**Product: a hand-turned coffee grinder for the counter**

**Who and why**
- Grocers, cafés and large kitchens that grind to order, in view of customers.
- They want a grinder that needs no power and has a traditional look.

**Use**
- At least 120 g of beans per filling (0.38 g/cm³), with all the grounds caught inside.
- Closed while grinding. It opens for filling and stays open.
- Separate closed storage of at least 400 ml for scoop and brush.
- The largest grain is adjustable from 0.4 to 1.2 mm in steps of 0.1 mm or less, and the setting holds.

**Loads**
- Grinding takes 1 to 2 N m at the grinding element, with peaks of 4 N m.
- No more than 40 N at the hand during a peak.
- A stone among the beans may stop the grinder, but may break only a small replaceable part.
- It stands free. The user's other hand steadies it, pressing down with up to 200 N.
- Left alone, it stays upright on a 10° slope.

**Size and mass**
- Within 400 mm wide, 320 mm deep and 550 mm high, including the sweep of the handle.
- No more than 11 kg.

**Care and environment**
- Indoors, with seasonal changes in humidity.
- The grinding elements come out for cleaning with hand tools, without driving out pressed parts, and go back in line.
- Surfaces that touch coffee must meet EC 1935/2004.

**Making**
- 1,500 a year, in lots.
- The maker is an iron foundry with a joinery shop.
- Large castings can't have permanent metal moulds. Solid timber is stocked up to 200 mm wide.

# The design

**1. What the hand has to do**

A 4 N m peak through a nearly one-to-one drive and a 135 mm crank takes 4 × 13/14 / 0.135 = 28 N before friction. I estimate 38 N with oiled plain bearings. A 120 mm crank would take 38 × 135 / 120 = 43 N, 3 N too many. Pushed at the top of the stroke, 498 mm up, the 38 N tips with 38 × 0.498 = 19 N m. The weight resists with 101 N × 75 mm = 8 N m. A hand pressing 200 N on the base, 95 mm from the rear edge, adds 19 N m. So the base needs a place for that hand at the end away from the wheel.

**2. Upright grinding axis, upright wheel**

Beans should fall through the grinding elements into a drawer, so the spindle stands upright.
- *A crank straight on the spindle* needs no gears. But it pushes sideways all round the turn, and a wheel there would cover the filling opening.
- *A horizontal grinding shaft* also needs no gears. But it needs a screw feed, and a long chute from axle height to the drawer.

I take an upright wheel at the side and a bevel pair. The wheel is 297.5 mm across. Its rim weighs about 2.5 kg and stores ½ × 0.048 kg m² × 6.28² = 0.95 J at one turn a second, which covers a 2 N m excess for about 27°. The inner end of the grip passes about 44 mm above the base, which leaves room for knuckles. For this an oak plinth under the foot lifts the axle by 15 mm; without it only 29 mm would be left.

**3. A cone that feeds itself**

A cone, wide end down, turns in a fixed ring. Four deep left-hand flutes and ten ring pockets crack the beans. Then 28 fine teeth on the cone and 30 on the ring finish them. These numbers share only a factor of two, so teeth line up in opposite pairs and never all at once. The cone tapers 0.4 mm in radius per millimetre, so 3.25 mm of lift moves the exit gap from 1.3 mm to zero. Both burrs are hardened 420 stainless steel.

**4. Keeping the cone central**

A spindle held only by the bracket would overhang 120 mm. At a one-sided 200 N (4 N m / 20 mm) a 9.45 mm spindle bends 200 × 120³ / (3 × 210,000 × 391) = 1.4 mm, more than the whole gap. So a bar across the foot's spout carries a plastic bush directly below the cone. The bush runs dry, and a hollow in the cone shields it from grounds.

The bracket's bolts have 0.5 mm of clearance, too much for this alignment. Two 4 mm dowel pins locate it, one in a round hole and one in a slot that takes up the scatter in their distance.

**5. Gears and the stone**

The gears are module 2 with 13 and 14 teeth, in 42CrMo4. The numbers have no common factor, so wear spreads over all the teeth. The face is 6.3 mm, just under a third of the 19.1 mm cone distance. A two-to-one pair would halve the hand force, but also the grinding rate, and its larger gear needs a wider bracket.

A light 3 mm spring pin holds the pinion on its 10 mm seat. At 3.5 kN in double shear it breaks at 1.75 kN × 10 mm = 17.5 N m. That is 18.8 N m at the cone, over four times the grinding peak.

**6. Setting the grind from above**

Moving the ring would put the adjuster under the hopper, so I move the spindle. It hangs on an M9 × 1 nut that bears on the bracket, and slides on a key through the bevel gear, so the mesh stays put. Five notches give 0.2 mm of lift and 0.08 mm of gap each. A finger keyed to the spindle drops into a notch, and a ball-shaped cap clamps it. The cap needs 9 to 12 turns to free the finger. That is slow, but the setting can't creep.

**7. Hopper and lid**

The iron bowl holds about 380 ml: two conical zones of 77 and 314 ml, less the rounded corner and the spindle. Its inside stays bare, because beans would wear paint into the coffee. A pressed steel dome closes it, with a shutter turning beneath. A wave washer presses on the shutter with 25 N and holds it open or shut. The clear opening is 89° of arc.

**8. A wooden case**

An iron case of this outline with 4 mm walls weighs about 4.7 kg, against 2.3 kg in oak, and would bring the grinder to 12.7 kg. The kidney-shaped base is 291 × 158 mm, so each board comes from one stock width. Oak end blocks with upright grain carry the top board, and a 9 mm laminated plywood wall closes the back. The plinth is glued to the top board with its grain the same way, so the two swell together. Each of the two drawers holds 88 × 102.5 × 57.5 mm = 519 ml. The upper one takes the grounds. They have 1.5 mm of headroom for swelling.

**Making**
- *Flywheel, bracket, bowl, foot:* sand-cast grey iron, machined at seats and bores. They need draft, fillets and machining stock.
- *Gears and burrs:* investment cast with their teeth, then ground where they fit. Teeth must draw from the wax die.
- *Shaft, spindle, nut, cap, grip pin, pivot bush, shutter knob:* turned from bar.
- *Cover and shutter:* DC01 sheet, blanked and pressed, with holes made after forming.
- *Lock finger:* laser cut and bent once.
- *Boards, plinth, blocks, shelf, drawer ends:* routed. Drawer sides and floors are sawn, the grip and drawer knobs turned, and the back wall is laminated over a form.
- *Bought:* screws, dowels, spring pins, key, tip bush, washers, circlip, engraved notice plate.

**Assembly**
1. Dowel and glue the case. Glue the plinth and the notice plate to its top. Glue up the drawers.
2. Press the tip bush into the foot and screw the foot through the plinth to the case.
3. Pin the cone to the spindle, lay in the key and stand the spindle in the bush.
4. Press the dowel pins into the bowl. Lower the ring and bowl over the spindle and fit three screws through both into the foot.
5. Rivet the knob to the shutter, join shutter and cover, and lay the cover on.
6. Build bracket, gears and drive shaft as one head. Drive the shear pin with the pinion's hub on an anvil. Lower the head on to the dowel pins and fit four bolts.
7. Add nut, finger, washer and cap, then wheel, grip and drawers.

**Check against the brief**
- *120 g of beans:* met, 380 ml × 0.38 = 144 g.
- *Grounds caught:* to be tested. The drawer holds 519 ml to the brim, and I estimate 387 ml as a heap.
- *Closes, and stays open:* the shutter covers the whole window; its hold is to be tested.
- *Storage of 400 ml:* met, 519 ml.
- *Grain of 0.4 to 1.2 mm:* to be tested by sieve. The gap runs from 0 to 1.3 mm, and the teeth add a little.
- *Steps and hold:* steps met, 0.08 mm against 0.1 mm; hold to be tested.
- *40 N at the hand:* to be tested. The 135 mm crank brings the 43 N of a 120 mm one down to 43 × 120 / 135 = 38 N. That leaves only 2 N to spare, so the friction I estimated must be measured before the wheel's pattern is made.
- *Stone:* open. The pin breaks at 17.5 N m, but what the teeth, key and wheel's set screw stand must be worked out before it is tested at speed.
- *Steadying hand:* load met, as the 200 N lands over an end block: 200 / 6,000 mm² = 0.03 N/mm², and oak bears over 5 even across the grain. Whether the base twists on a smooth counter is to be tested; if so, it needs rubber feet, which aren't in the model yet.
- *10° slope:* to be tested; I estimate 17°.
- *Size:* met, 350 × 306 × 516 mm with the handle's sweep, of 400 × 320 × 550 mm.
- *Mass:* met, 10.3 kg of 11 kg.
- *Cleaning:* met. Cap, finger, nut and four bolts free the head, with the key turned to a slot in the lower boss. Three screws free the burrs. The ring's seat (0.04 mm of play), the bowl's spigot (0.1 mm) and the dowel pins bring all back in line.
- *Food contact:* to be tested, above all the bare iron, browned spindle, drawer wood, the chute's stained oak and oil running down the spindle. Each needs a supplier's declaration or a migration test.
- *Humidity:* open. The drawers' headroom allows 1.5 / 60.5 = 2.5% of swelling, but the end blocks' joints are unproven.

**Weak spots, open or to watch**
- Unsteadied, it tips at about 101 × 75 / 498 = 15 N on the grip. Grinding at 2 N m takes more, so used one-handed it can fall off the counter. An engraved steel plate, let into the top board at the end away from the wheel, says to press down there while grinding. The hazard stays open: the buyer must be asked whether that warning is enough or a counter clamp is needed. Rear feet can't replace that hand: a 38 N peak needs them 38 × 498 / 101 = 187 mm behind the spindle, and with the crank's sweep of 153 mm in front that makes 340 mm, over the 320 mm allowed.
- The tip bush may have up to 0.11 mm of play, and the grip has 0.5 mm. Half the bush's play adds to the gap on one side, so the sieve test must include the loosest bush.
- Nothing stops the nut past the coarsest setting. It only leaves its seat while the cone rests on the bush.
- The end blocks are glued to the boards over 74 mm along the boards' grain, where only the blocks swell, so seasonal movement loads those joints. Its stress on the glue must be worked out before release; if too high, screws in slots must replace the glue.
- On the first lot I will check the wheel's rim for voids, the cone's sharp neck corner for quench cracks, and the bracket's bolt seats for enough machining stock.

design.py (build123d, millimetres) builds the pieces and their assembly, and ends with product, the parts list, where each made piece names the folder of its shop programs. Its other words: bodies: what moves as one, the first standing still; joins: how the copies of a body hold; joints: a tree, each at 0 in the pose drawn; after: joints that move first; holds_by: the pair that keeps a setting, or hand, or load; flexible: thin and springy; stops: copies that meet at the end of a range; couples: gears, screws, belts and cables; followers: pushed along until they touch; order: each copy with the way it comes from, and how far; show: about six seconds of the product at work; comes_out: pulls right out; yearly: how many are made in a year; spec: the ratings, loads, sizes and flows of such a product. Part 1 of 2:

FILE: design.py
"""Flywheel coffee mill with bevel gears, on a kidney-shaped oak base with two drawers."""
import math

from build123d import *


# Base. Half of the kidney is four tangent arcs (radius, angle), from the middle of the back.
BACK_X = -75
KIDNEY = [(215, 29), (80, 88), (45, 74)]
BOTTOM_T, CASE_H, TOP_T = 22, 131, 17
EDGE_H, LEDGE, OVOLO, BEAD = 5, 1.5, 10, 3  # the moulded edge, from outside in
OVERHANG = LEDGE + OVOLO + BEAD
WALL_T, RELIEF = 9, 20  # the back wall, of oak-faced plywood, and the cutter's run-out behind its ends
BAY_W, SHELF_T, HOUSING = 114, 7, 6  # drawer bay
CHUTE_D = 56
DOWELS, DOWEL_D, DOWEL_L, DOWEL_IN_BOARD = [(10, -110), (42, -80)], 8, 30, 10
DECK_Z = BOTTOM_T + CASE_H + TOP_T
PLINTH_R, PLINTH_T = 61, 15  # lifts the axle, so that knuckles on the grip clear the top board
FOOT_Z = DECK_Z + PLINTH_T
NOTICE, NOTICE_T, NOTICE_AT = (20, 46, 3), 1, (44, -100)  # the plate's width, length and corner radius; it lies in front of the steadying hand

PLAY, HEADROOM = 0.75, 1.5  # at each side, and for the beech to swell
DRAWER_W, DRAWER_H = BAY_W - 2 * PLAY, (CASE_H - SHELF_T) / 2 - HEADROOM
DRAWER_L, DRAWER_BACK_T, DRAWER_FRONT_T = 96, 8, 15  # over the sides; the two ends
SIDE_T, FLOOR_T, REBATE = 5, 3, 4
PROUD, KNOB_Z = 4, 31  # the fronts stand before the case
STEM_D, STEM_L = 8, 10
KNOB = [(0, -STEM_L), (STEM_D / 2 - 0.05, -STEM_L), (STEM_D / 2 - 0.05, 0), (8, 0), (8, 3), (5, 7, 4), (5, 20, 4), (12, 22, 0.8), (12, 31, 8), (0, 33)]

# Hopper. Turned outlines are (radius, height) or (radius, height, corner radius).
FLANGE_T, FOOT_H, NECK_R = 3.5, 38, 37.5
SEAT_Z, RECESS_D, RING_D = 32, 68, 50  # the ring burr's seat
FOOT_OUTSIDE = [(60.5, 0), (60, FLANGE_T, 1.5), (50.7, FLANGE_T + 0.2, 1.5), (50, 12, 4), (43, 18, 8), (42, 25.5, 1.5), (38, 28, 4), (NECK_R, FOOT_H)]
FOOT_SEAT = [(RECESS_D / 2, FOOT_H), (RECESS_D / 2, SEAT_Z), (RING_D / 2, SEAT_Z, 0.8), (RING_D / 2, 18)]
SPOUT = [(RING_D / 2 + 1, 17, 2), (CHUTE_D / 2 - 1, 0)]  # leads the grounds into the chute
FOOT_HOLLOW = [(32, 0), (32.5, 16, 3), (37, 16, 3), (45, 8, 4), (45.5, 0)]  # round the spout
BRIDGE_W, RIDGE_W, BRIDGE_H, BRIDGE_BOSS_D, BRIDGE_BOSS_H = 12, 4, 7, 18, 12  # carries the spindle's tip
TIP_BORE, TIP_SEAT_D, TIP_BUSH_L, TIP_FLANGE_D, TIP_FLANGE_T = 8, 10, 10, 15, 1  # flanged plain bush 8 x 10 x 10
FOOT_SCREW_R, FOOT_SCREWS, PILOT_D, PILOT_DEPTH = 55.5, 3, 2.5, 13.5
BURR_SCREW_R, BURR_SCREWS, BURR_SCREW_SEAT, BURR_TAP_L = 29.5, 3, 7.5, 11
BOWL_H, LUG_T, LUGS = 58, 6, (46, 163, 5)  # the two lugs' width, span and corner radius
SPIGOT_R, SPIGOT_H, THROAT_R = RECESS_D / 2 - 0.05, 2.3, 18
BOWL_OUTSIDE = [(NECK_R, SPIGOT_H), (38, 5, 4), (55, 21, 35), (61.5, BOWL_H - 4.5, 3), (66, BOWL_H - 4), (66.2, BOWL_H)]
BOWL_INSIDE = [(57, BOWL_H), (50.5, 23.5, 30), (THROAT_R, 4)]

# Burrs. The cone turns clockwise: its left-hand flutes and the ring's right-hand grooves both drive the coffee down
RING_H, RING_FLANGE_T, RING_R, POCKETS = 24, 4, 19.7, 10
RING_LANDS = [(RING_R, 0), (18.2, 4), (14.8, RING_H)]  # the lowest 4 mm run close beside the cone and size the grounds
CONE_H, CONE_R, CONE_TAPER, CONE_NECK_D, CONE_NECK_H = 22, 20, 0.4, 16, 10
SKIRT_D, SKIRT_H = 22, 5  # the hollow under the cone, which keeps the grounds off the tip bush
SKIRT = [(0, 0), (SKIRT_D / 2, 0), (SKIRT_D / 2, SKIRT_H, 1), (0, SKIRT_H)]
# Grooves: number, starting angle, lead, the bearings of the two flanks, and rows of (root radius, height). The fine ones run out to 0.2 deep at the exit
FLUTES = (4, -21, -132, (-90, 35), [(18.6, 5.2), (13.6, 10), (10.8, 14), (9.2, 18), (8.2, 22.5)])
CONE_GROOVES = (28, -21, -132, (-65, 45), [(20.1, -0.5), (17.6, 5), (14.9, 11), (12.6, 17), (10.5, 22.5)])
RING_GROOVES = (30, 0, 480, (120, 215), [(20, -0.5), (17.8, 12), (15.6, 24.5)])
COARSE_STOP, FINE_STOP = -2, 1.25  # the spindle's travel: exit gap 1.3 to 0
BOWL_Z = FOOT_Z + SEAT_Z + RING_FLANGE_T
CONE_Z = FOOT_Z + BRIDGE_BOSS_H + TIP_FLANGE_T - COARSE_STOP - SKIRT_H

# Cover and shutter
SHEET, COVER_D, DOME_R, DOME_CENTRE, DOME_H, DOME_BLEND = 0.91, 140, 61, -28, 31, 8
WINDOW_IN, WINDOW_OUT, WINDOW_ANGLE, WINDOW_CORNER = 17, 49.5, 54, 7
SHUTTER_GAP, SHUTTER_R, SHUTTER_ANGLE = 0.6, 50.5, 61
PEG_TILT, PEG_R = 39, 4
PEG_STEM_D, PEG_GRIP, PEG_HEAD_D, PEG_HEAD_H = 3, SHEET + 0.05, 4.6, 1.2
PEG_TURN = math.degrees(math.asin((PEG_R + 0.05) / DOME_R / math.sin(math.radians(PEG_TILT)))) - WINDOW_ANGLE  # against the window's end
PEG = [(PEG_R, 0), (PEG_R, 1.5), (2.4, 5.5, 6), (PEG_R, 9.5), (PEG_R, 11, 0.6), (0, 11.5)]
BUSH_D, BUSH_BORE, BUSH_FLANGE_D, BUSH_FLANGE_T = 15, 12.5, 21, 2  # its bore passes over the spindle's key
WAVE_H, WAVE_T, WAVE_ID, WAVE_OD = 1, 0.25, 15.3, 18.6  # wave washer, 1.9 high when free and 25 N as fitted
CLIP_T, CLIP_GROOVE_D = 1, 14.3  # circlip DIN 471 15 x 1
CLIP_Z = -2 * SHEET - WAVE_H - CLIP_T
COVER_Z = BOWL_Z + BOWL_H

# Bracket, from the underside of its feet. Side outlines are (y, z, corner radius).
BOLT_X, BOLT_Y, PAD_R, PAD_T, SEAT_X = 15, 73, 7.5, 7.5, 10
BOLTS = [(x, y) for y in (-BOLT_Y, BOLT_Y) for x in (-BOLT_X, BOLT_X)]
LOCATOR_Y, LOCATOR_D, LOCATOR_L = 70, 4, 10  # dowel pins ISO 8734 4 x 10 in the lugs centre the bracket over the burrs
LOCATOR_SEAT, KNOCK_OUT_D, LOCATOR_DEPTH = 4.5, 3.3, 5  # each is caught between a step in the lug and a blind hole in the bracket
LOCATOR_PRESS, LOCATOR_SLIP = LOCATOR_D - 0.01, LOCATOR_D + 0.03  # reamed in the lugs and in the near foot
LOCATOR_SLOT = (LOCATOR_D + 1, LOCATOR_D + 0.06)  # the far foot has a slot, which takes up the scatter of the pins' distance
LOCATORS = [(0, -LOCATOR_Y), (0, LOCATOR_Y)]
ARCH_W, ARCH_R = 15, 68
ARCH = [(-70, 3), (-56, 30, 45), (-29, 44, 14), (-26, 110, 16), (-8, 118), (12, 115, 12), (32, 106, 10), (50, 115, 20), (79, 112, 22), (78, 62, 60), (62, 22, 14), (71, 3)]
ARCH_WINDOWS = [[(-19.5, 47, 4), (-17, 104, 8), (12, 106, 8), (28, 99, 3), (28, 44, 4), (0, 51, 40)],
                [(37, 39, 4), (37, 100, 8), (52, 106, 15), (70, 103, 12), (68, 64, 40), (53, 27, 3)]]
ANKLE = [(66.5, 7, 13, 7.5), (62.5, 11.5, 8.5, 6), (54, 22, 6.5, 5)]  # where a leg flares into its foot: y, z and the two radii
AXLE_H = 83
LOW_BOSS, TOP_BOSS = (20, 37, 54), (23, 103, 122)  # diameter, cast end, machined end
INNER_BOSS, OUTER_BOSS = (23, 40, 26), (24, 63, 85)
SPINDLE_BORE, SHAFT_BORE, RUNNING = 9.5, 12, 0.05  # the fits
PASS_W, PASS_R, PASS_ANGLE = 4, 6.3, 165  # the key slips through this slot in the low boss's unloaded side when the head is lifted off
BRACKET_Z = COVER_Z + SHEET
AXLE_Z = BRACKET_Z + AXLE_H

# Bevel gears
MODULE, PINION_TEETH, GEAR_TEETH, FACE_W, BACKLASH = 2, 13, 14, 6.3, 0.4
PINION_BORE, PINION_HUB_D, GEAR_HUB_D = 10, 20, 24
END_PLAY, SHEAR_PIN_D, PIN_FROM_BACK = 0.3, 3, 5  # the pinion's pin, ISO 13337 3 x 20, shears at 17.5 N m and saves the teeth in a jam
FEATHER_W, FEATHER_L, SEAT_DEPTH, WAY_DEPTH, WAY_W = 3, 16, 1.8, 1.4, 3.06  # key DIN 6885 A 3 x 3 x 16, which slides in the gear
PINION_BACK, GEAR_BACK = INNER_BOSS[2] - END_PLAY, AXLE_H - LOW_BOSS[2]

# Flywheel and grip
WHEEL_Y, RIM_R, RIM_W, RIM_T, SPOKES, SPOKE_T = 109, 137, 23.5, 22.5, 4, 13
SPOKE_WINDOW = [(30.1, -34, 15.9, -55.6), (125.6, -53.5, 28.4, -125.6), (125.6, 24.5, 3.4, 97.7)]  # corners: radius, bearing, fillet, arc to the next
HUB_IN, HUB_OUT, HUB_R, SET_SCREW_Z = -11, 27, 14, 20.5  # the set screw's drill and tap pass over the rim
HUB = [(13, -9.8), (17.5, -9.5, 1.2), (18, -7, 1.5), (21.5, -6), (21.5, 6), (HUB_R + 1, 7.5, 3)]
CRANK_R, CRANK_ANGLE, CRANK_BOSS_D, CRANK_BOSS_H = 135, 30, 20, 14
SHAFT_START, COLLAR_D, FLAT_DEPTH, FLAT_L = 10, 15, 1, 10
GRIP_L, GRIP_BORE, GRIP_HEAD_D, GRIP_HEAD_T, GRIP_TIP_D = 76, 12.5, 17, 4, 5
GRIP_THREAD_D, GRIP_PITCH, GRIP_THREAD_L, RUN_OUT = 10, 1.5, 14, 3  # M10
DIMPLE_D, PEENED_D = 10, 7  # the pin's end is peened over in a countersink of the rim, which locks its thread
DRIVER_SLOT = (1.587, 2)  # a 1/16 inch cutter wide
GRIP = [(GRIP_BORE / 2, 0), (14, 0, 3), (14, 8, 3), (9.5, 13, 5), (18.5, 52, 40), (15, GRIP_L, 7), (GRIP_BORE / 2, GRIP_L)]

# Spindle and adjuster
TIP_L, TIP_D, PIN_D = 13, TIP_BORE - 0.03, 4  # the journal below the cone, and the cone's pin, ISO 8752 4 x 16
SPINDLE_Z, NUT_Z = CONE_Z + SKIRT_H - TIP_L, BRACKET_Z + TOP_BOSS[2]
THREAD_D, PITCH, THREAD_L = 9, 1, 39  # M9 x 1, its pitch
NUT_D, NUT_H, NUT_T, NUT_NECK_D, NOTCHES, NOTCH_W, NOTCH_R = 31, 9, 3, 20, 5, 8.2, 11
LOCK_Z, LOCK_T, LOCK_W, LOCK_BEND = NUT_Z + 34, 2.28, 17.5, 2.28  # bent from 13 gauge sheet
FINGER_R, FINGER_W, FINGER_L, SHOULDER_DROP = 13, 7.8, 35, 4.5  # the finger is short enough to pass over the arch at the coarsest setting
KEY_D, KEY_FLATS, KEY_H, STUD_D, STUD_L = 7.5, 6.1, 2, 6, 16  # the slackened cap stays on its stud while the finger is lifted
WASHER_T, BALL_D, BALL_H, BAND_H, CAP_H, TOMMY_D = 1.6, 21, 18.5, 6, 28.5, 4.5
CAP_THREAD_L = 16

CRANK_POSE, CAP_POSE = 10, 65
SPINDLE_POSE = (CRANK_POSE - 360 / PINION_TEETH) * PINION_TEETH / GEAR_TEETH

UP = (Align.CENTER, Align.CENTER, Align.MIN)
DOWN = (Align.CENTER, Align.CENTER, Align.MAX)


def polar(radius, angle):
    return Vector(radius, 0).rotate(Axis.Z, angle)


def outline(points):
    """A face through points, whose third number rounds that corner."""
    with BuildSketch() as sketch:
        Polygon(*[p[:2] for p in points], align=None)
        for x, y, radius in (p for p in points if len(p) == 3):
            fillet(sketch.vertices().sort_by_distance((x, y))[0], radius)
    return sketch.face()


def turned(points):
    """The outline of (radius, height) points, revolved about Z."""
    return Solid.revolve(Plane.XZ * outline(points), 360, Axis.Z)


def kidney(inset):
    """The base's plan, so far inside the boards' edge."""
    with BuildSketch() as plan:
        with BuildLine():
            arc = Edge.make_line((BACK_X + inset, 1), (BACK_X + inset, 0))
            for radius, angle in KIDNEY:
                arc = JernArc(arc @ 1, arc % 1, radius - inset, angle)
            hollow = sum(angle for _, angle in KIDNEY) - 180
            JernArc(arc @ 1, arc % 1, -(arc @ 1).Y / math.sin(math.radians(hollow)), -hollow)
            mirror(about=Plane.XZ)
        make_face()
    return plan.face()


DOWEL_SPOTS = [(x, side * y) for side in (1, -1) for x, y in DOWELS]
WALL_R, WALL_ANGLE = KIDNEY[0][0] - OVERHANG, KIDNEY[0][1]
WALL_CENTRE = BACK_X + KIDNEY[0][0]
DRAWER_X = WALL_CENTRE - math.sqrt((WALL_R - WALL_T) ** 2 - (DRAWER_W / 2) ** 2) + DRAWER_BACK_T - REBATE  # its back stops on the wall
FRONT_X = DRAWER_X + DRAWER_L - REBATE
KNOB_SEAT = kidney(OVERHANG).intersect(Axis.X).vertices().sort_by(Axis.X)[-1].X + PROUD - FRONT_X + 0.1


def moulded_board(thickness):
    with BuildPart() as board:
        extrude(kidney(LEDGE), EDGE_H + OVOLO, (0, 0, 1))
        fillet(board.edges().group_by(Axis.Z)[-1], OVOLO - 0.01)
        extrude(kidney(0), EDGE_H, (0, 0, 1))
        extrude(kidney(LEDGE + OVOLO), thickness, (0, 0, 1))
    return board.part


def make_bottom_board():
    with BuildPart() as board:
        add(moulded_board(BOTTOM_T))
        fillet(board.edges().group_by(Axis.Z)[-1], BEAD)
        with Locations([(x, y, BOTTOM_T) for x, y in DOWEL_SPOTS]):
            Hole(DOWEL_D / 2, DOWEL_IN_BOARD)
    return board.part


def make_top_board():
    with BuildPart() as board:
        add(moulded_board(TOP_T))
        Hole(CHUTE_D / 2)
        with Locations(DOWEL_SPOTS):
            Hole(DOWEL_D / 2, DOWEL_IN_BOARD)
        with Locations((0, 0, TOP_T)), PolarLocations(FOOT_SCREW_R, FOOT_SCREWS, 180):
            Cylinder(PILOT_D / 2, PILOT_DEPTH, align=DOWN, mode=Mode.SUBTRACT)
        with BuildSketch(Plane.XY.offset(TOP_T)):
            with Locations(NOTICE_AT):
                RectangleRounded(NOTICE[0] + 0.2, NOTICE[1] + 0.2, NOTICE[2] + 0.1)
        extrude(amount=-NOTICE_T, mode=Mode.SUBTRACT)
    return board.part


def make_plinth():
    with BuildPart() as plinth:
        Cylinder(PLINTH_R, PLINTH_T, align=UP)
        Hole(CHUTE_D / 2)
        with PolarLocations(FOOT_SCREW_R, FOOT_SCREWS, 180):
            Hole(2)  # clears the wood screws
    return plinth.part


def make_back_wall():
    with BuildPart() as wall:
        with BuildSketch(Plane.XZ.rotated((0, 0, -WALL_ANGLE))):
            with Locations((-WALL_R, 0)):
                Rectangle(WALL_T, CASE_H, align=Align.MIN)
        revolve(axis=Axis.Z, revolution_arc=2 * WALL_ANGLE)
    return wall.part


def make_end_block():
    with BuildPart() as block:
        extrude(kidney(OVERHANG), CASE_H, (0, 0, 1))
        split(bisect_by=Plane.XZ.offset(BAY_W / 2))
        with Locations((WALL_CENTRE, 0)):
            add(make_back_wall(), mode=Mode.SUBTRACT)  # the rebate that the wall is glued in
        with BuildSketch(Location((WALL_CENTRE, 0, 0), (0, 0, WALL_ANGLE))):
            with Locations((WALL_T - WALL_R - RELIEF / 2, RELIEF / 2)):
                SlotCenterToCenter(RELIEF, RELIEF)
        extrude(amount=CASE_H, mode=Mode.SUBTRACT)
        with Locations((0, -BAY_W / 2, CASE_H / 2)):
            Box(200, 2 * HOUSING, SHELF_T + 0.1, mode=Mode.SUBTRACT)
        with Locations([(x, y, z) for x, y in DOWELS for z in (0, CASE_H)]):
            Hole(DOWEL_D / 2, DOWEL_L - DOWEL_IN_BOARD + 2)
    return block.part


def make_shelf():
    with BuildPart() as shelf:
        with BuildSketch():
            add(kidney(OVERHANG))
            Rectangle(200, BAY_W + 2 * HOUSING - 0.2, mode=Mode.INTERSECT)
            with Locations((WALL_CENTRE, 0)):
                Circle(WALL_R - WALL_T - 0.1, mode=Mode.INTERSECT)
        extrude(amount=SHELF_T)
    return shelf.part


def drawer_end(thickness):
    """A board with its inner face on x = 0, rebated for the sides and the floor."""
    with BuildPart() as end:
        with Locations((REBATE, 0, 0)):
            Box(thickness - REBATE, DRAWER_W, DRAWER_H, align=(Align.MIN, Align.CENTER, Align.MIN))
        with Locations((0, 0, FLOOR_T)):
            Box(REBATE, DRAWER_W - 2 * SIDE_T, DRAWER_H - FLOOR_T, align=(Align.MIN, Align.CENTER, Align.MIN))
    return end.part


def make_drawer_back():
    return drawer_end(DRAWER_BACK_T)


def make_drawer_front():
    with BuildPart() as front:
        add(drawer_end(DRAWER_FRONT_T))
        extrude(Pos(PROUD - FRONT_X, 0) * kidney(OVERHANG), DRAWER_H, (0, 0, 1), mode=Mode.INTERSECT)
        with Locations(Location((KNOB_SEAT, 0, KNOB_Z), (0, 90, 0))):
            Hole(STEM_D / 2)
    return front.part


def make_drawer_side():
    with BuildPart() as side:
        Box(DRAWER_L, SIDE_T, DRAWER_H - FLOOR_T, align=(Align.MIN, Align.CENTER, Align.MIN))
    return side.part


def make_drawer_floor():
    with BuildPart() as floor:
        Box(DRAWER_L, DRAWER_W, FLOOR_T, align=(Align.MIN, Align.CENTER, Align.MIN))
    return floor.part


def make_drawer_knob():
    return turned(KNOB)


def bridge(stock=0):
    """The bar across the spout, ridged so that the grounds slide off."""
    with BuildPart() as bar:
        with BuildSketch(Plane.XZ):
            half = BRIDGE_W / 2 + stock * (BRIDGE_W - RIDGE_W) / 2 / BRIDGE_H
            Polygon((-half, -stock), (half, -stock), (RIDGE_W / 2, BRIDGE_H), (-RIDGE_W / 2, BRIDGE_H), align=None)
        extrude(amount=SPOUT[-1][0] + 2, both=True)
        add(turned([(0, -stock), (BRIDGE_BOSS_D / 2 + 0.5, -stock), (BRIDGE_BOSS_D / 2, BRIDGE_BOSS_H + stock), (0, BRIDGE_BOSS_H + stock)]))
    return bar.part


def make_foot():
    with BuildPart() as foot:
        add(turned([*FOOT_OUTSIDE, *FOOT_SEAT, *SPOUT, *FOOT_HOLLOW]))
        add(bridge())
        Hole(TIP_SEAT_D / 2)
        with Locations((0, 0, SEAT_Z)), PolarLocations(BURR_SCREW_R, BURR_SCREWS):
            Cylinder(2, BURR_TAP_L, align=DOWN, mode=Mode.SUBTRACT)  # M4
        with PolarLocations(FOOT_SCREW_R, FOOT_SCREWS, 180):
            Hole(2)  # clears the wood screws
    return foot.part


def pads():
    """The plan of the bracket's two feet."""
    with BuildSketch() as plan:
        for side in (1, -1):
            with BuildLine():
                corners = [(0, 9), (BOLT_X + PAD_R, 6.5), (BOLT_X + PAD_R, -6.5), (0, -14)]
                FilletPolyline([(x, side * (BOLT_Y + y)) for x, y in corners], radius=6.5)
                mirror(about=Plane.YZ)
            make_face()
    return plan.sketch


def lugs():
    with BuildPart() as pair:
        with BuildSketch(Plane.XY.offset(BOWL_H)):
            RectangleRounded(*LUGS)
        extrude(amount=-LUG_T, taper=8)
        Cylinder(BOWL_INSIDE[0][0] + 1, BOWL_H, align=UP, mode=Mode.SUBTRACT)
    return pair.part


def make_bowl():
    with BuildPart() as bowl:
        add(turned([(THROAT_R, 0), (SPIGOT_R, 0), (SPIGOT_R, SPIGOT_H), *BOWL_OUTSIDE, *BOWL_INSIDE]))
        add(lugs())
        with Locations([(x, y, BOWL_H) for x, y in BOLTS]):
            Hole(2, LUG_T)  # M4
        with Locations([(x, y, BOWL_H) for x, y in LOCATORS]):
            CounterBoreHole(KNOCK_OUT_D / 2, LOCATOR_PRESS / 2, LOCATOR_SEAT, LUG_T)
        with Locations((0, 0, BOWL_H)), PolarLocations(BURR_SCREW_R, BURR_SCREWS):
            CounterBoreHole(2.25, 4, BOWL_H - BURR_SCREW_SEAT)
    return bowl.part


def grooves(count, start, lead, flanks, rows, reach):
    """Helical vee grooves round a burr."""
    vee = Face(Wire.make_polygon([(0, 0), polar(reach, flanks[0]), polar(reach, sum(flanks) / 2), polar(reach, flanks[1])]))
    groove = Solid.make_loft([(Rot(0, 0, 360 * z / lead) * Pos(r, 0, z) * vee).outer_wire() for r, z in rows])
    return [Rot(0, 0, start + 360 * k / count) * groove for k in range(count)]

def make_cone_burr(stock=0):
    with BuildPart() as cone:
        Cone(CONE_R + stock, CONE_R - CONE_TAPER * CONE_H + stock, CONE_H, align=UP)  # ground lands
        add(grooves(*CONE_GROOVES, 2.8), mode=Mode.SUBTRACT)  # finishing teeth
        add(grooves(*FLUTES, 12), mode=Mode.SUBTRACT)  # breaking teeth
        Cylinder(CONE_NECK_D / 2, CONE_H + CONE_NECK_H, align=UP)
        if not stock:
            add(turned(SKIRT), mode=Mode.SUBTRACT)
            Hole(SPINDLE_BORE / 2)
            with Locations(Location((0, 0, CONE_H + CONE_NECK_H / 2), (0, 90, 0))):
                Hole(PIN_D / 2)
    return cone.part


def ring_seat(stock):
    body, under = RING_D / 2 - 0.02 + stock, RING_H - RING_FLANGE_T - stock
    return [(body, 0), (body, under, 0.6 - stock), (RECESS_D / 2 - 0.5, under)]


def make_ring_burr(stock=0):
    step, crest = 360 / POCKETS, RING_LANDS[-1][0] - 1
    with BuildPart() as ring:
        add(turned([*ring_seat(stock), (RECESS_D / 2 - 0.5, RING_H), *[(r - stock, z) for r, z in reversed(RING_LANDS)]]))
        add(grooves(*RING_GROOVES, 3.4), mode=Mode.SUBTRACT)  # finishing teeth
        with BuildSketch():
            Polygon(*[polar(r, step * (k + part)) for k in range(POCKETS) for r, part in ((crest, 0), (THROAT_R, 0.3))], align=None)
        extrude(amount=RING_H, mode=Mode.SUBTRACT)  # breaking teeth
        with PolarLocations(BURR_SCREW_R, BURR_SCREWS):
            Hole(2.25)
        if stock:
            extrude(ring.faces().sort_by(Axis.Z)[-1], stock)
    return ring.part

def dome(radius, level):
    """All under a dome with a flat crown and brim, which both lie level above the cover's underside."""
    with BuildPart() as form:
        with BuildSketch(Plane.XZ) as half:
            with Locations((0, DOME_CENTRE)):
                Circle(radius + level)
            with Locations((0, level)):
                Rectangle(220, 10, align=(Align.CENTER, Align.MAX))
            with Locations((0, level - 10)):
                Rectangle(110, DOME_H + 10, align=Align.MIN, mode=Mode.INTERSECT)
            fillet(half.vertices().group_by(Axis.Y)[-1].sort_by(Axis.X)[-1], DOME_BLEND + level)
            fillet(half.vertices().group_by(Axis.Y)[1].sort_by(Axis.X)[0], DOME_BLEND - level)
        revolve(axis=Axis.Z)
    return form.part


def sector(inner, outer, angle):
    with BuildSketch() as plan:
        Circle(outer)
        Polygon((0, 0), polar(200, -angle), polar(200, angle), align=None, mode=Mode.INTERSECT)
        Circle(inner, mode=Mode.SUBTRACT)
        fillet(plan.vertices().filter_by(lambda v: abs(v.Y) > 1), WINDOW_CORNER)
    return plan.face()


def make_cover():
    with BuildPart() as cover:
        with BuildSketch() as plan:
            Circle(COVER_D / 2)
            RectangleRounded(*LUGS)
            fillet([v for v in plan.vertices() if abs(Vector(v).length - COVER_D / 2) < 0.01 and abs(v.Y) > 1], 1.5)
            add(sector(WINDOW_IN, WINDOW_OUT, WINDOW_ANGLE), mode=Mode.SUBTRACT)
            Circle(BUSH_D / 2 + 0.1, mode=Mode.SUBTRACT)
            with Locations(BOLTS):
                Circle(2.25, mode=Mode.SUBTRACT)
            with Locations(LOCATORS):
                Circle(LOCATOR_D / 2 + 0.15, mode=Mode.SUBTRACT)
        extrude(amount=DOME_H + 2)
        add(dome(DOME_R, SHEET), mode=Mode.INTERSECT)
        add(dome(DOME_R, 0), mode=Mode.SUBTRACT)
    return cover.part


PEG_SEAT = Pos(0, 0, DOME_CENTRE) * Rot(0, 0, PEG_TURN) * Rot(0, PEG_TILT, 0) * Pos(0, 0, DOME_R - SHUTTER_GAP)


def make_shutter():
    with BuildPart() as shutter:
        with BuildSketch():
            add(sector(2, SHUTTER_R, SHUTTER_ANGLE))
            Circle(WINDOW_IN)
            Circle(BUSH_D / 2 + 0.1, mode=Mode.SUBTRACT)
        extrude(amount=DOME_H + 2)
        add(dome(DOME_R - SHUTTER_GAP, 0), mode=Mode.INTERSECT)
        add(dome(DOME_R - SHUTTER_GAP, -SHEET), mode=Mode.SUBTRACT)
        with Locations(PEG_SEAT):
            Hole(PEG_STEM_D / 2 + 0.1, 3)
    return shutter.part


def make_shutter_knob():
    head = [(0, -PEG_GRIP - PEG_HEAD_H), (PEG_HEAD_D / 2, -PEG_GRIP - PEG_HEAD_H), (PEG_HEAD_D / 2, -PEG_GRIP)]  # riveted
    return turned([*head, (PEG_STEM_D / 2, -PEG_GRIP), (PEG_STEM_D / 2, 0), *PEG])


BUSH = [(BUSH_BORE / 2, CLIP_Z - 2), (BUSH_D / 2, CLIP_Z - 2), (BUSH_D / 2, 0), (BUSH_FLANGE_D / 2, 0), (BUSH_FLANGE_D / 2, BUSH_FLANGE_T), (BUSH_BORE / 2, BUSH_FLANGE_T)]


def make_pivot_bush():
    with BuildPart() as bush:
        add(turned(BUSH))
        with BuildSketch(Plane.XY.offset(CLIP_Z)):
            Circle(BUSH_D / 2)
            Circle(CLIP_GROOVE_D / 2, mode=Mode.SUBTRACT)
        extrude(amount=CLIP_T + 0.1, mode=Mode.SUBTRACT)
    return bush.part


def boss(diameter, cast_end, machined_end, stock):
    way, r = math.copysign(1, machined_end - cast_end), diameter / 2
    return turned([(0, cast_end - way), (r, cast_end, 2.5), (r, machined_end + way * stock), (0, machined_end + way * stock * 1.4)])


def make_bracket(stock=0):
    with BuildPart() as bracket:
        with BuildSketch(Plane.YZ):
            add(outline(ARCH))
            with Locations((0, DOME_CENTRE)):
                Circle(ARCH_R, mode=Mode.SUBTRACT)
        extrude(amount=ARCH_W / 2, taper=8)
        for window in ARCH_WINDOWS:
            extrude(Plane.YZ * outline(window), ARCH_W / 2, (1, 0, 0), taper=-8, mode=Mode.SUBTRACT)
        fillet(bracket.faces().sort_by(Axis.X)[-1].edges().filter_by(lambda e: e.center().Z > PAD_T), 3)
        mirror(about=Plane.YZ)
        add(boss(*TOP_BOSS, stock))
        fillet(bracket.edges(Select.NEW).filter_by(lambda e: e.center().Y < 0), 6)
        with BuildPart() as feet:
            extrude(pads(), 12, (0, 0, 1), both=True)
            with BuildSketch(Plane.XZ):
                Polygon((0, -stock * 1.4), (25, -stock), (25, PAD_T + 0.5), (0, PAD_T + 1), align=None)
            extrude(amount=100, both=True, mode=Mode.INTERSECT)
            fillet(feet.edges().filter_by(lambda e: e.center().Z > PAD_T and e.center().X > 0.1), 2.5)
            mirror(about=Plane.YZ)
        for side in (1, -1):
            for y, z, across, along in ANKLE:
                with BuildSketch(Location((0, side * y, z))):
                    Ellipse(across, along)
            loft()
        add(boss(*LOW_BOSS, stock))
        with Locations(Location((0, 0, AXLE_H), (-90, 0, 0))):
            add([boss(*INNER_BOSS, stock), boss(*OUTER_BOSS, stock)])
        if not stock:
            Hole(SPINDLE_BORE / 2)
            with Locations(Rot(0, 0, PASS_ANGLE)):
                Box(PASS_R, PASS_W, LOW_BOSS[2], align=(Align.MIN, Align.CENTER, Align.MIN), mode=Mode.SUBTRACT)
            with Locations(LOCATORS[0]):
                add(turned([(0, 0), (LOCATOR_SLIP / 2, 0), (LOCATOR_SLIP / 2, LOCATOR_DEPTH), (0, LOCATOR_DEPTH + 1.2)]), mode=Mode.SUBTRACT)
            with BuildSketch(), Locations(LOCATORS[1]):
                SlotOverall(*LOCATOR_SLOT, rotation=90)
            extrude(amount=LOCATOR_DEPTH, mode=Mode.SUBTRACT)
            with Locations(Location((0, 0, AXLE_H), (-90, 0, 0))):
                Cylinder(SHAFT_BORE / 2, OUTER_BOSS[2], align=UP, mode=Mode.SUBTRACT)
            with Locations([(x, y, PAD_T) for x, y in BOLTS]):
                Hole(2.25, PAD_T + 1)
            with Locations([(math.copysign(SEAT_X + 10, x), y, PAD_T) for x, y in BOLTS]):
                Box(20, 30, 2, align=UP, mode=Mode.SUBTRACT)  # flat seats for the bolts
    return bracket.part


def tooth_gap(teeth, cone):
    """The involute gap between two teeth, on the plane that touches the back cone."""
    pitch_r = MODULE * teeth / 2 / math.cos(cone)
    base_r = pitch_r * math.cos(math.radians(20))

    def involute(r):
        angle = math.acos(min(base_r / r, 1))
        return math.tan(angle) - angle

    def flank(r):
        angle = (math.pi * MODULE + BACKLASH) / 4 / pitch_r + involute(r) - involute(pitch_r)
        return Vector(r * math.cos(angle) - pitch_r, r * math.sin(angle))

    points = [flank(pitch_r + MODULE * k) for k in (-0.9, -0.45, 0, 0.5, 1)]
    with BuildSketch() as gap:
        with BuildLine():
            Spline(points)
            Line(points[-1], (1.5 * MODULE, points[-1].Y))
            mirror(about=Plane.XZ)
            Line((1.5 * MODULE, points[-1].Y), (1.5 * MODULE, -points[-1].Y))
            ThreePointArc(points[0], (-1.2 * MODULE, 0), (points[0].X, -points[0].Y))
        make_face()
    return gap.face()


def bevel_gear(teeth, mate, hub_d, back):
    """Straight bevel teeth of 20 degrees on a solid hub; the cones' apex is the origin."""
    cone = math.atan2(teeth, mate)
    pitch = Vector(MODULE * teeth / 2, MODULE * mate / 2)
    outward, toe = Vector(math.cos(cone), -math.sin(cone)), 1 - FACE_W / pitch.length
    tip, root = pitch + outward * 0.9 * MODULE, pitch - outward * 1.3 * MODULE
    heel = pitch + outward * (hub_d / 2 - pitch.X) / outward.X
    corners = [Vector(0, root.Y * toe), root * toe, tip * toe, tip, heel, Vector(hub_d / 2, back), Vector(0, back)]
    section = Plane((pitch.X, 0, pitch.Y), (outward.X, 0, outward.Y), (pitch.X, 0, pitch.Y)) * tooth_gap(teeth, cone)
    gap = Solid.make_loft([section.outer_wire().scale(k, about=(0, 0, 0)) for k in (toe - 0.1, 1.02)], ruled=True)
    with BuildPart() as gear:
        add(turned([(p.X, p.Y) for p in corners]))
        with PolarLocations(0, teeth, -90):
            add(gap, mode=Mode.SUBTRACT)
    return gear.part


def make_pinion():
    with BuildPart() as pinion:
        add(bevel_gear(PINION_TEETH, GEAR_TEETH, PINION_HUB_D, PINION_BACK))
        Hole(PINION_BORE / 2)
        with Locations(Location((0, 0, PINION_BACK - PIN_FROM_BACK), (0, 90, 0))):
            Hole(SHEAR_PIN_D / 2)
    return pinion.part


def make_bevel_gear():
    with BuildPart() as gear:
        add(bevel_gear(GEAR_TEETH, PINION_TEETH, GEAR_HUB_D, GEAR_BACK))
        Hole(SPINDLE_BORE / 2)
        Box(SPINDLE_BORE / 2 + WAY_DEPTH, WAY_W, GEAR_BACK, align=(Align.MIN, Align.CENTER, Align.MIN), mode=Mode.SUBTRACT)
    return gear.part


def make_flywheel(stock=0):
    crank, corners = polar(CRANK_R, CRANK_ANGLE), [polar(r, angle) for r, angle, _, _ in SPOKE_WINDOW]
    with BuildSketch() as window:
        with BuildLine():
            for k, (_, _, _, arc) in enumerate(SPOKE_WINDOW):
                RadiusArc(corners[k], corners[(k + 1) % 3], arc)
        make_face()
        for corner, (_, _, radius, _) in zip(corners, SPOKE_WINDOW):
            fillet(window.vertices().sort_by_distance(corner)[0], radius)
    with BuildPart() as wheel:
        Cylinder(RIM_R, SPOKE_T / 2, align=UP)
        with PolarLocations(0, SPOKES):
            add(Solid.extrude_taper(window.face(), (0, 0, SPOKE_T / 2), -3), mode=Mode.SUBTRACT)
        fillet([e for w in wheel.faces().sort_by(Axis.Z)[-1].inner_wires() for e in w.edges()], 5.5)
        mirror(about=Plane.XY)
        with BuildSketch(Plane.XZ):
            with BuildLine():
                for way in (1, -1):
                    SagittaArc((RIM_R - RIM_W / 2, 0), (RIM_R + RIM_W / 2, 0), way * RIM_T / 2)
            make_face()
        revolve(axis=Axis.Z)
        add(turned([(0, HUB_IN - stock), (12.5, HUB_IN - stock), *HUB, (HUB_R, HUB_OUT + stock), (0, HUB_OUT + stock)]))
        with Locations(crank):
            Cone(CRANK_BOSS_D / 2 + 0.5, CRANK_BOSS_D / 2, CRANK_BOSS_H + stock, align=UP)
        if not stock:
            Hole(SHAFT_BORE / 2)
            with Locations(crank + (0, 0, CRANK_BOSS_H)):
                CounterBoreHole(GRIP_TIP_D / 2 + 0.1, GRIP_THREAD_D / 2, GRIP_THREAD_L + 3)
                Hole(GRIP_THREAD_D / 2 + 0.1, RUN_OUT)
            with Locations(crank - (0, 0, RIM_T / 2)):
                Cone(DIMPLE_D / 2, 0, DIMPLE_D / 2, align=UP, mode=Mode.SUBTRACT)
            with Locations(Location((0, 0, SET_SCREW_Z), (0, 90, 0))):
                Cylinder(3, HUB_R + 2, align=UP, mode=Mode.SUBTRACT)  # M6
    return wheel.part


def shaft_outline():
    seat, journal, collar = PINION_BORE / 2 - 0.015, (SHAFT_BORE - RUNNING) / 2, COLLAR_D / 2
    hub, end = WHEEL_Y + HUB_IN, WHEEL_Y + HUB_OUT
    return [(0, SHAFT_START), (seat, SHAFT_START, 0.6), (seat, PINION_BACK), (journal, PINION_BACK), (journal, OUTER_BOSS[2]), (collar, OUTER_BOSS[2]),
            (collar, hub), (SHAFT_BORE / 2 - 0.015, hub), (SHAFT_BORE / 2 - 0.015, end, 0.6), (0, end)]


def make_drive_shaft():
    with BuildPart() as shaft:
        add(turned(shaft_outline()))
        with Locations(Location((0, 0, PINION_BACK - PIN_FROM_BACK), (0, 90, 0))):
            Hole(SHEAR_PIN_D / 2)
        with Locations((SHAFT_BORE / 2, 0, WHEEL_Y + SET_SCREW_Z)):
            Box(2 * FLAT_DEPTH, SHAFT_BORE, FLAT_L, mode=Mode.SUBTRACT)  # for the set screw
    return shaft.part


def make_grip():
    return turned(GRIP)


PEEN_Z = (DIMPLE_D - PEENED_D - RIM_T) / 2 - CRANK_BOSS_H
PEENED_END = [(0, PEEN_Z - 1), (PEENED_D / 2 - 1, PEEN_Z - 0.8), (PEENED_D / 2, PEEN_Z), (GRIP_TIP_D / 2, PEEN_Z + (PEENED_D - GRIP_TIP_D) / 2)]
GRIP_PIN = [(GRIP_TIP_D / 2, -GRIP_THREAD_L), (GRIP_THREAD_D / 2, -GRIP_THREAD_L, 0.8), (GRIP_THREAD_D / 2, 0), (GRIP_BORE / 2 - 0.25, 0), (GRIP_BORE / 2 - 0.25, GRIP_L + 1),
            (GRIP_HEAD_D / 2, GRIP_L + 1), (GRIP_HEAD_D / 2, GRIP_L + 1 + GRIP_HEAD_T), (0, GRIP_L + 1 + GRIP_HEAD_T)]


def make_grip_pin(end=PEENED_END):
    with BuildPart() as pin:
        add(turned([*end, *GRIP_PIN]))
        with Locations((0, 0, GRIP_PIN[-1][1])):
            Box(GRIP_HEAD_D, *DRIVER_SLOT, align=DOWN, mode=Mode.SUBTRACT)
    return pin.part


SHOULDER = LOCK_Z - SPINDLE_Z
JOURNAL_R, CONE_PIN_Z = (SPINDLE_BORE - RUNNING) / 2, CONE_Z + CONE_H + CONE_NECK_H / 2 - SPINDLE_Z
FEATHER_X = JOURNAL_R - SEAT_DEPTH
FEATHER_Z = AXLE_Z - GEAR_BACK - COARSE_STOP + 0.6 + FEATHER_L / 2 - SPINDLE_Z  # clear of the low boss at the coarse stop
SPINDLE = [(0, 0), (TIP_D / 2, 0, 0.6), (TIP_D / 2, TIP_L), (JOURNAL_R, TIP_L), (JOURNAL_R, SHOULDER - THREAD_L - 1), (THREAD_D / 2, SHOULDER - THREAD_L), (THREAD_D / 2, SHOULDER),
           (KEY_D / 2, SHOULDER), (KEY_D / 2, SHOULDER + KEY_H), (STUD_D / 2, SHOULDER + KEY_H), (STUD_D / 2, SHOULDER + KEY_H + STUD_L, 0.8), (0, SHOULDER + KEY_H + STUD_L)]


def make_spindle():
    with BuildPart() as spindle:
        add(turned(SPINDLE))
        with Locations([(side * (KEY_FLATS / 2 + 1), 0, SHOULDER) for side in (1, -1)]):
            Box(2, KEY_D, KEY_H, align=UP, mode=Mode.SUBTRACT)
        with BuildSketch(Plane.YZ.offset(FEATHER_X)):
            with Locations((0, FEATHER_Z)):
                SlotOverall(FEATHER_L, FEATHER_W, rotation=90)
        extrude(amount=SEAT_DEPTH, mode=Mode.SUBTRACT)
        with Locations(Location((0, 0, CONE_PIN_Z), (0, 90, 0))):
            Hole(PIN_D / 2)
    return spindle.part


NUT = [(THREAD_D / 2, 0), (NUT_NECK_D / 2, 0), (NUT_NECK_D / 2, NUT_H - NUT_T), (NUT_D / 2, NUT_H - NUT_T, 0.8), (NUT_D / 2, NUT_H), (THREAD_D / 2, NUT_H)]


def make_adjusting_nut():
    with BuildPart() as nut:
        add(turned(NUT))
        with BuildSketch():
            with PolarLocations(NOTCH_R + 5, NOTCHES, -90):
                RectangleRounded(10, NOTCH_W, 1.6)
        extrude(amount=NUT_H, mode=Mode.SUBTRACT)
    return nut.part


def make_lock_finger():
    with BuildPart() as lock:
        with BuildSketch(Plane.YZ) as side:
            Polygon((LOCK_W / 2, 0), (LOCK_W / 2, LOCK_T), (-FINGER_R - LOCK_T, LOCK_T), (-FINGER_R - LOCK_T, -FINGER_L), (-FINGER_R, -FINGER_L), (-FINGER_R, 0), align=None)
            fillet(side.vertices().sort_by_distance((-FINGER_R, 0))[0], LOCK_BEND)
            fillet(side.vertices().sort_by_distance((-FINGER_R - LOCK_T, LOCK_T))[0], LOCK_BEND + LOCK_T)
        extrude(amount=LOCK_W / 2, both=True)
        fillet(lock.edges().filter_by(Axis.Z).group_by(Axis.Y)[-1], LOCK_W / 2 - 0.05)
        with BuildSketch(Plane.XZ):
            with Locations([(side * (FINGER_W / 2 + 10), -SHOULDER_DROP - 30) for side in (1, -1)]):
                RectangleRounded(20, 60, 5)
        extrude(amount=20, mode=Mode.SUBTRACT)
        fillet(lock.edges().filter_by(Axis.Y).group_by(Axis.Z)[0], 3.5)
        with BuildSketch():
            Circle(KEY_D / 2 + 0.1)
            Rectangle(KEY_FLATS + 0.2, KEY_D + 1, mode=Mode.INTERSECT)
        extrude(amount=LOCK_T, mode=Mode.SUBTRACT)
    return lock.part


def cap_outline():
    """Flange, hollow neck, and a ball with a flat band round its middle."""
    low, high = (BALL_D / 2, BALL_H - BAND_H / 2), (BALL_D / 2, BALL_H + BAND_H / 2)
    with BuildSketch() as half:
        with BuildLine():
            Polyline((0, CAP_H), (0, 0), (8.7, 0), (8.7, 4), (6, 5), (6, 9.5))
            RadiusArc((6, 9.5), low, -BALL_D / 2)
            Line(low, high)
            TangentArc((0, CAP_H), high, tangent=(1, 0))
        make_face()
        fillet([v for v in half.vertices() if abs(v.X - 6) < 0.01], 2.5)
    return half.face()


def make_ball_cap():
    with BuildPart() as cap:
        revolve(Plane.XZ * cap_outline(), Axis.Z)
        Hole(STUD_D / 2, CAP_THREAD_L)  # M6
        Hole(STUD_D / 2 - 0.5, BALL_H)
        with Locations(Location((0, 0, BALL_H), (0, 90, 0))):
            Hole(TOMMY_D / 2)
    return cap.part


# Bought parts
def make_rod(diameter, length):
    """A dowel or pin along Z."""
    with BuildPart() as rod:
        Cylinder(diameter / 2, length, align=UP)
        chamfer(rod.edges().filter_by(GeomType.CIRCLE), diameter / 10)
    return rod.part


def make_spring_pin(diameter, length, wall):
    with BuildPart() as pin:
        Cylinder(diameter / 2, length)
        chamfer(pin.edges().filter_by(GeomType.CIRCLE), wall / 2)
        Hole(diameter / 2 - wall)
        Box(0.12 * diameter, diameter, length, align=(Align.CENTER, Align.MAX, Align.CENTER), mode=Mode.SUBTRACT)
    return pin.part

def make_tip_bush():
    bore, seat, end = TIP_BORE / 2, TIP_SEAT_D / 2, TIP_FLANGE_T - TIP_BUSH_L
    return turned([(bore, end), (seat, end, 0.5), (seat, 0), (TIP_FLANGE_D / 2, 0), (TIP_FLANGE_D / 2, TIP_FLANGE_T, 0.2), (bore, TIP_FLANGE_T, 0.3)])


def make_key():
    with BuildPart() as key:
        with BuildSketch():
            SlotOverall(FEATHER_L, FEATHER_W)
        extrude(amount=FEATHER_W)
        chamfer(key.edges().filter_by(Plane.XY), 0.2)
    return key.part


def make_notice_plate():
    with BuildPart() as plate:
        with BuildSketch():
            RectangleRounded(*NOTICE)
        extrude(amount=NOTICE_T)
    return plate.part


def make_wood_screw():
    with BuildPart() as screw:
        add(turned([(0, -30), (1.75, -27), (1.75, 0), (3.5, 0), (3.5, 2.45, 2.4), (0, 2.45)]))
        with Locations((0, 0, 2.45)):
            Box(7, 0.8, 2.8, mode=Mode.SUBTRACT)
    return screw.part


def make_hex_bolt():
    with BuildPart() as bolt:
        with BuildSketch():
            RegularPolygon(3.5, 6, major_radius=False)
        extrude(amount=2.8)
        add(turned([(0, 0), (4.1, 0), (4.1, 2.4), (3.4, 2.8), (0, 2.8)]), mode=Mode.INTERSECT)
        Cylinder(2, 14, align=DOWN)
    return bolt.part


def socket(across, depth, top):
    return Pos(0, 0, top) * extrude(RegularPolygon(across / 2, 6, major_radius=False), -depth)


def make_cap_screw():
    return turned([(0, -20), (2, -20), (2, 0), (3.5, 0), (3.5, 4, 0.4), (0, 4)]) - socket(3, 2.2, 4)


def make_set_screw():
    return turned([(0, -8), (2.4, -8), (3, -7.4), (3, 0), (0, 0)]) - socket(3, 3.5, 0)


def make_washer():
    return turned([(3.2, 0), (9, 0), (9, WASHER_T), (3.2, WASHER_T)])


def make_wave_washer():
    def edge(radius):
        return Edge.make_spline([polar(radius, a) + (0, 0, (WAVE_H - WAVE_T) / 2 * (1 + math.cos(math.radians(3 * a)))) for a in range(0, 360, 10)], periodic=True)

    return Solid.extrude(Face.make_surface_from_curves(edge(WAVE_ID / 2), edge(WAVE_OD / 2)), (0, 0, WAVE_T))


def make_circlip():
    with BuildPart() as clip:
        with BuildSketch():
            with Locations((0, 0.45)):
                Circle(8.9)
            with Locations((0, -8)):
                Rectangle(10, 5)
            Circle(CLIP_GROOVE_D / 2, mode=Mode.SUBTRACT)
            Rectangle(3.3, 12, align=(Align.CENTER, Align.MAX), mode=Mode.SUBTRACT)
            with Locations((-3.35, -8.5), (3.35, -8.5)):
                Circle(0.85, mode=Mode.SUBTRACT)
        extrude(amount=CLIP_T)
    return clip.part

DRAWER_LEVELS = [BOTTOM_T, BOTTOM_T + (CASE_H + SHELF_T) / 2]

if __name__ == "__main__":
    block, dowel, locator = make_end_block(), make_rod(DOWEL_D, DOWEL_L), make_rod(LOCATOR_D, LOCATOR_L)
    front, back, side, floor, knob = make_drawer_front(), make_drawer_back(), make_drawer_side(), make_drawer_floor(), make_drawer_knob()
    wood_screw, cap_screw, bolt = make_wood_screw(), make_cap_screw(), make_hex_bolt()
    dowel_levels = (BOTTOM_T - DOWEL_IN_BOARD, DECK_Z - TOP_T - DOWEL_L + DOWEL_IN_BOARD)
    drive = Location((0, 0, AXLE_Z), (-90, 0, CRANK_POSE))
    crank = drive * Pos(polar(CRANK_R, CRANK_ANGLE)) * Pos(0, 0, WHEEL_Y + CRANK_BOSS_H)
    upright, keyed, across = Rot(0, 0, SPINDLE_POSE), Rot(0, 0, SPINDLE_POSE + 180), Rot(0, 90, 0)
    crown = Pos(0, 0, COVER_Z + DOME_H + SHEET)
    assembly = Compound(children=[
        Location() * make_bottom_board(),  # Bottom board-1
        Pos(0, 0, BOTTOM_T) * block,  # End block-1
        Location((0, 0, BOTTOM_T + CASE_H), (180, 0, 0)) * block,  # End block-2
        Pos(WALL_CENTRE, 0, BOTTOM_T) * make_back_wall(),  # Back wall-1
        Pos(0, 0, DRAWER_LEVELS[1] - SHELF_T) * make_shelf(),  # Shelf-1
        Pos(0, 0, DECK_Z - TOP_T) * make_top_board(),  # Top board-1
        Pos(0, 0, DECK_Z) * make_plinth(),  # Plinth-1
        Pos(*NOTICE_AT, DECK_Z - NOTICE_T) * make_notice_plate(),  # Notice plate-1
        *[Pos(x, y, z) * dowel for z in dowel_levels for x, y in DOWEL_SPOTS],  # Dowel
        *[Pos(FRONT_X, 0, z) * front for z in DRAWER_LEVELS],  # Drawer front
        *[Location((DRAWER_X + REBATE, 0, z), (0, 0, 180)) * back for z in DRAWER_LEVELS],  # Drawer back
        *[Pos(DRAWER_X, way * (DRAWER_W - SIDE_T) / 2, z + FLOOR_T) * side for z in DRAWER_LEVELS for way in (-1, 1)],  # Drawer side
        *[Pos(DRAWER_X, 0, z) * floor for z in DRAWER_LEVELS],  # Drawer floor
        *[Pos(FRONT_X + KNOB_SEAT, 0, z + KNOB_Z) * across * knob for z in DRAWER_LEVELS],  # Drawer knob
        Pos(0, 0, FOOT_Z) * make_foot(),  # Foot-1
        Pos(0, 0, FOOT_Z + BRIDGE_BOSS_H) * make_tip_bush(),  # Tip bush-1
        *[Pos(0, 0, FOOT_Z + FLANGE_T + 0.1) * at * wood_screw for at in PolarLocations(FOOT_SCREW_R, FOOT_SCREWS, 180)],  # Wood screw
        Pos(0, 0, BOWL_Z - RING_H) * make_ring_burr(),  # Ring burr-1
        Pos(0, 0, BOWL_Z) * make_bowl(),  # Bowl-1
        *[Pos(x, y, COVER_Z - LOCATOR_SEAT) * locator for x, y in LOCATORS],  # Locating pin
        *[Pos(0, 0, BOWL_Z + BURR_SCREW_SEAT) * at * cap_screw for at in PolarLocations(BURR_SCREW_R, BURR_SCREWS)],  # Burr screw
        Pos(0, 0, COVER_Z) * make_cover(),  # Cover-1
        Pos(0, 0, COVER_Z) * make_shutter(),  # Shutter-1
        Pos(0, 0, COVER_Z) * PEG_SEAT * make_shutter_knob(),  # Shutter knob-1
        crown * make_pivot_bush(),  # Pivot bush-1
        crown * Pos(0, 0, CLIP_Z + CLIP_T) * make_wave_washer(),  # Wave washer-1
        crown * Pos(0, 0, CLIP_Z) * make_circlip(),  # Circlip-1
        Pos(0, 0, BRACKET_Z) * make_bracket(),  # Bracket-1
        *[Pos(x, y, BRACKET_Z + PAD_T) * bolt for x, y in BOLTS],  # Bracket bolt
        drive * make_drive_shaft(),  # Drive shaft-1
        drive * make_pinion(),  # Pinion-1
        drive * Pos(0, 0, PINION_BACK - PIN_FROM_BACK) * across * make_spring_pin(SHEAR_PIN_D, PINION_HUB_D, 0.3),  # Shear pin-1
        drive * Pos(0, 0, WHEEL_Y) * make_flywheel(),  # Flywheel-1
        drive * Pos(SHAFT_BORE / 2 - FLAT_DEPTH + 8, 0, WHEEL_Y + SET_SCREW_Z) * across * make_set_screw(),  # Set screw-1
        crank * make_grip_pin(),  # Grip pin-1
        crank * Pos(0, 0, 0.5) * make_grip(),  # Grip-1
        keyed * Location((0, 0, AXLE_Z), (180, 0, 0)) * make_bevel_gear(),  # Bevel gear-1
        keyed * Pos(FEATHER_X, 0, SPINDLE_Z + FEATHER_Z) * across * make_key(),  # Key-1
        keyed * Pos(0, 0, SPINDLE_Z) * make_spindle(),  # Spindle-1
        keyed * Pos(0, 0, CONE_Z) * make_cone_burr(),  # Cone burr-1
        keyed * Pos(0, 0, SPINDLE_Z + CONE_PIN_Z) * across * make_spring_pin(PIN_D, CONE_NECK_D, 0.8),  # Spring pin-1
        upright * Pos(0, 0, NUT_Z) * make_adjusting_nut(),  # Adjusting nut-1
        upright * Pos(0, 0, LOCK_Z) * make_lock_finger(),  # Lock finger-1
        upright * Pos(0, 0, LOCK_Z + LOCK_T) * make_washer(),  # Washer-1
        upright * Location((0, 0, LOCK_Z + LOCK_T + WASHER_T), (0, 0, CAP_POSE)) * make_ball_cap(),  # Ball cap-1
    ])

IRON, TURNING, DRAWING, TOUGH = "cast iron", "free-cutting steel 11SMnPb30", "steel DC01", "alloy steel 42CrMo4"
BLACK, FOOD_BLACK, FOOD_BROWN = "#1b1c1f paint", "#2e2c2d paint", "#523e36 paint"  # food-grade stoving paint where the coffee touches
BROWNED, STAINED = "#6b4f40 steel", "#8d6539 oak"


def made(name, material, finish, **more):
    return {name: {"folder": name.lower().replace(" ", "_"), "material": material, "finish": finish, **more}}


def thread(male, d, pitch, start, end, at=Vector()):
    return {"male": male, "d": d, "pitch": pitch, "from": [at.X, at.Y, start], "to": [at.X, at.Y, end]}


def put(*copies, way=(0, 0, 1), travel=40):
    return {"put": list(copies), "from": list(way), "travel": travel}


def copies(name, first, last):
    return [f"{name}-{k}" for k in range(first, last + 1)]


def drawer_copies(n):
    return [f"Drawer front-{n}", f"Drawer back-{n}", f"Drawer floor-{n}", f"Drawer knob-{n}", *copies("Drawer side", 2 * n - 1, 2 * n)]


def drawer_joins(n):
    front, back, floor, knob, *sides = drawer_copies(n)
    return [[knob, front, "glue"], *[[a, b, "glue"] for a in (front, back) for b in (floor, *sides)], *[[floor, side, "glue"] for side in sides]]


def drawer_steps(n):
    front, back, floor, knob, *sides = drawer_copies(n)
    steps = [put(floor), put(*sides), put(back, way=(-1, 0, 0)), put(front, way=(1, 0, 0)), put(knob, way=(1, 0, 0))]
    return [{"group": f"drawer {n}", "steps": steps}, put(f"@drawer {n}", way=(1, 0, 0), travel=120)]


SPINDLE_X = polar(1, SPINDLE_POSE + 180)
DRIVE_X = Vector(1, 0, 0).rotate(Axis.Y, CRANK_POSE)
GRIP_AT = Vector(CRANK_R, WHEEL_Y, 0).rotate(Axis.Y, CRANK_POSE + CRANK_ANGLE) + (0, 0, AXLE_Z)
PEG_WAY = Plane(PEG_SEAT).z_dir
SHUTTER_SWING = -2 * PEG_TURN
FINGER_LIFT = FINGER_L - (LOCK_Z - NUT_Z - NUT_H) - COARSE_STOP + 0.2  # clears the nut at the coarsest setting
CAP_TURNS = math.ceil(KEY_H + STUD_L - LOCK_T - WASHER_T)  # until it leaves the stud
SLACKENED = {"cap": 360 * FINGER_LIFT}

product = {
    "name": "Flywheel coffee mill",
    "yearly": 1500,
    "pieces": {
        **made("Bottom board", "oak", STAINED),
        **made("Top board", "oak", STAINED),
        **made("Plinth", "oak", STAINED),
        **made("End block", "oak", STAINED),
        **made("Back wall", "plywood", STAINED),
        **made("Shelf", "oak", STAINED),
        **made("Drawer front", "oak", STAINED),
        **made("Drawer back", "beech", "beech"),
        **made("Drawer side", "beech", "beech"),
        **made("Drawer floor", "plywood", "plywood"),
        **made("Drawer knob", "oak", STAINED),
        **made("Foot", IRON, FOOD_BLACK),
        **made("Bowl", IRON, FOOD_BLACK, inside="bare cast iron"),
        **made("Ring burr", "stainless steel 420", "stainless steel"),
        **made("Cone burr", "stainless steel 420", "stainless steel"),
        **made("Cover", DRAWING, FOOD_BROWN),
        **made("Shutter", DRAWING, FOOD_BROWN),
        **made("Shutter knob", "cold-heading steel C10C", BROWNED, set=True),
        **made("Pivot bush", "steel C45", "blackened steel"),
        **made("Bracket", IRON, BLACK),
        **made("Drive shaft", TOUGH, BROWNED),
        **made("Pinion", TOUGH, "blackened steel"),
        **made("Bevel gear", TOUGH, "blackened steel"),
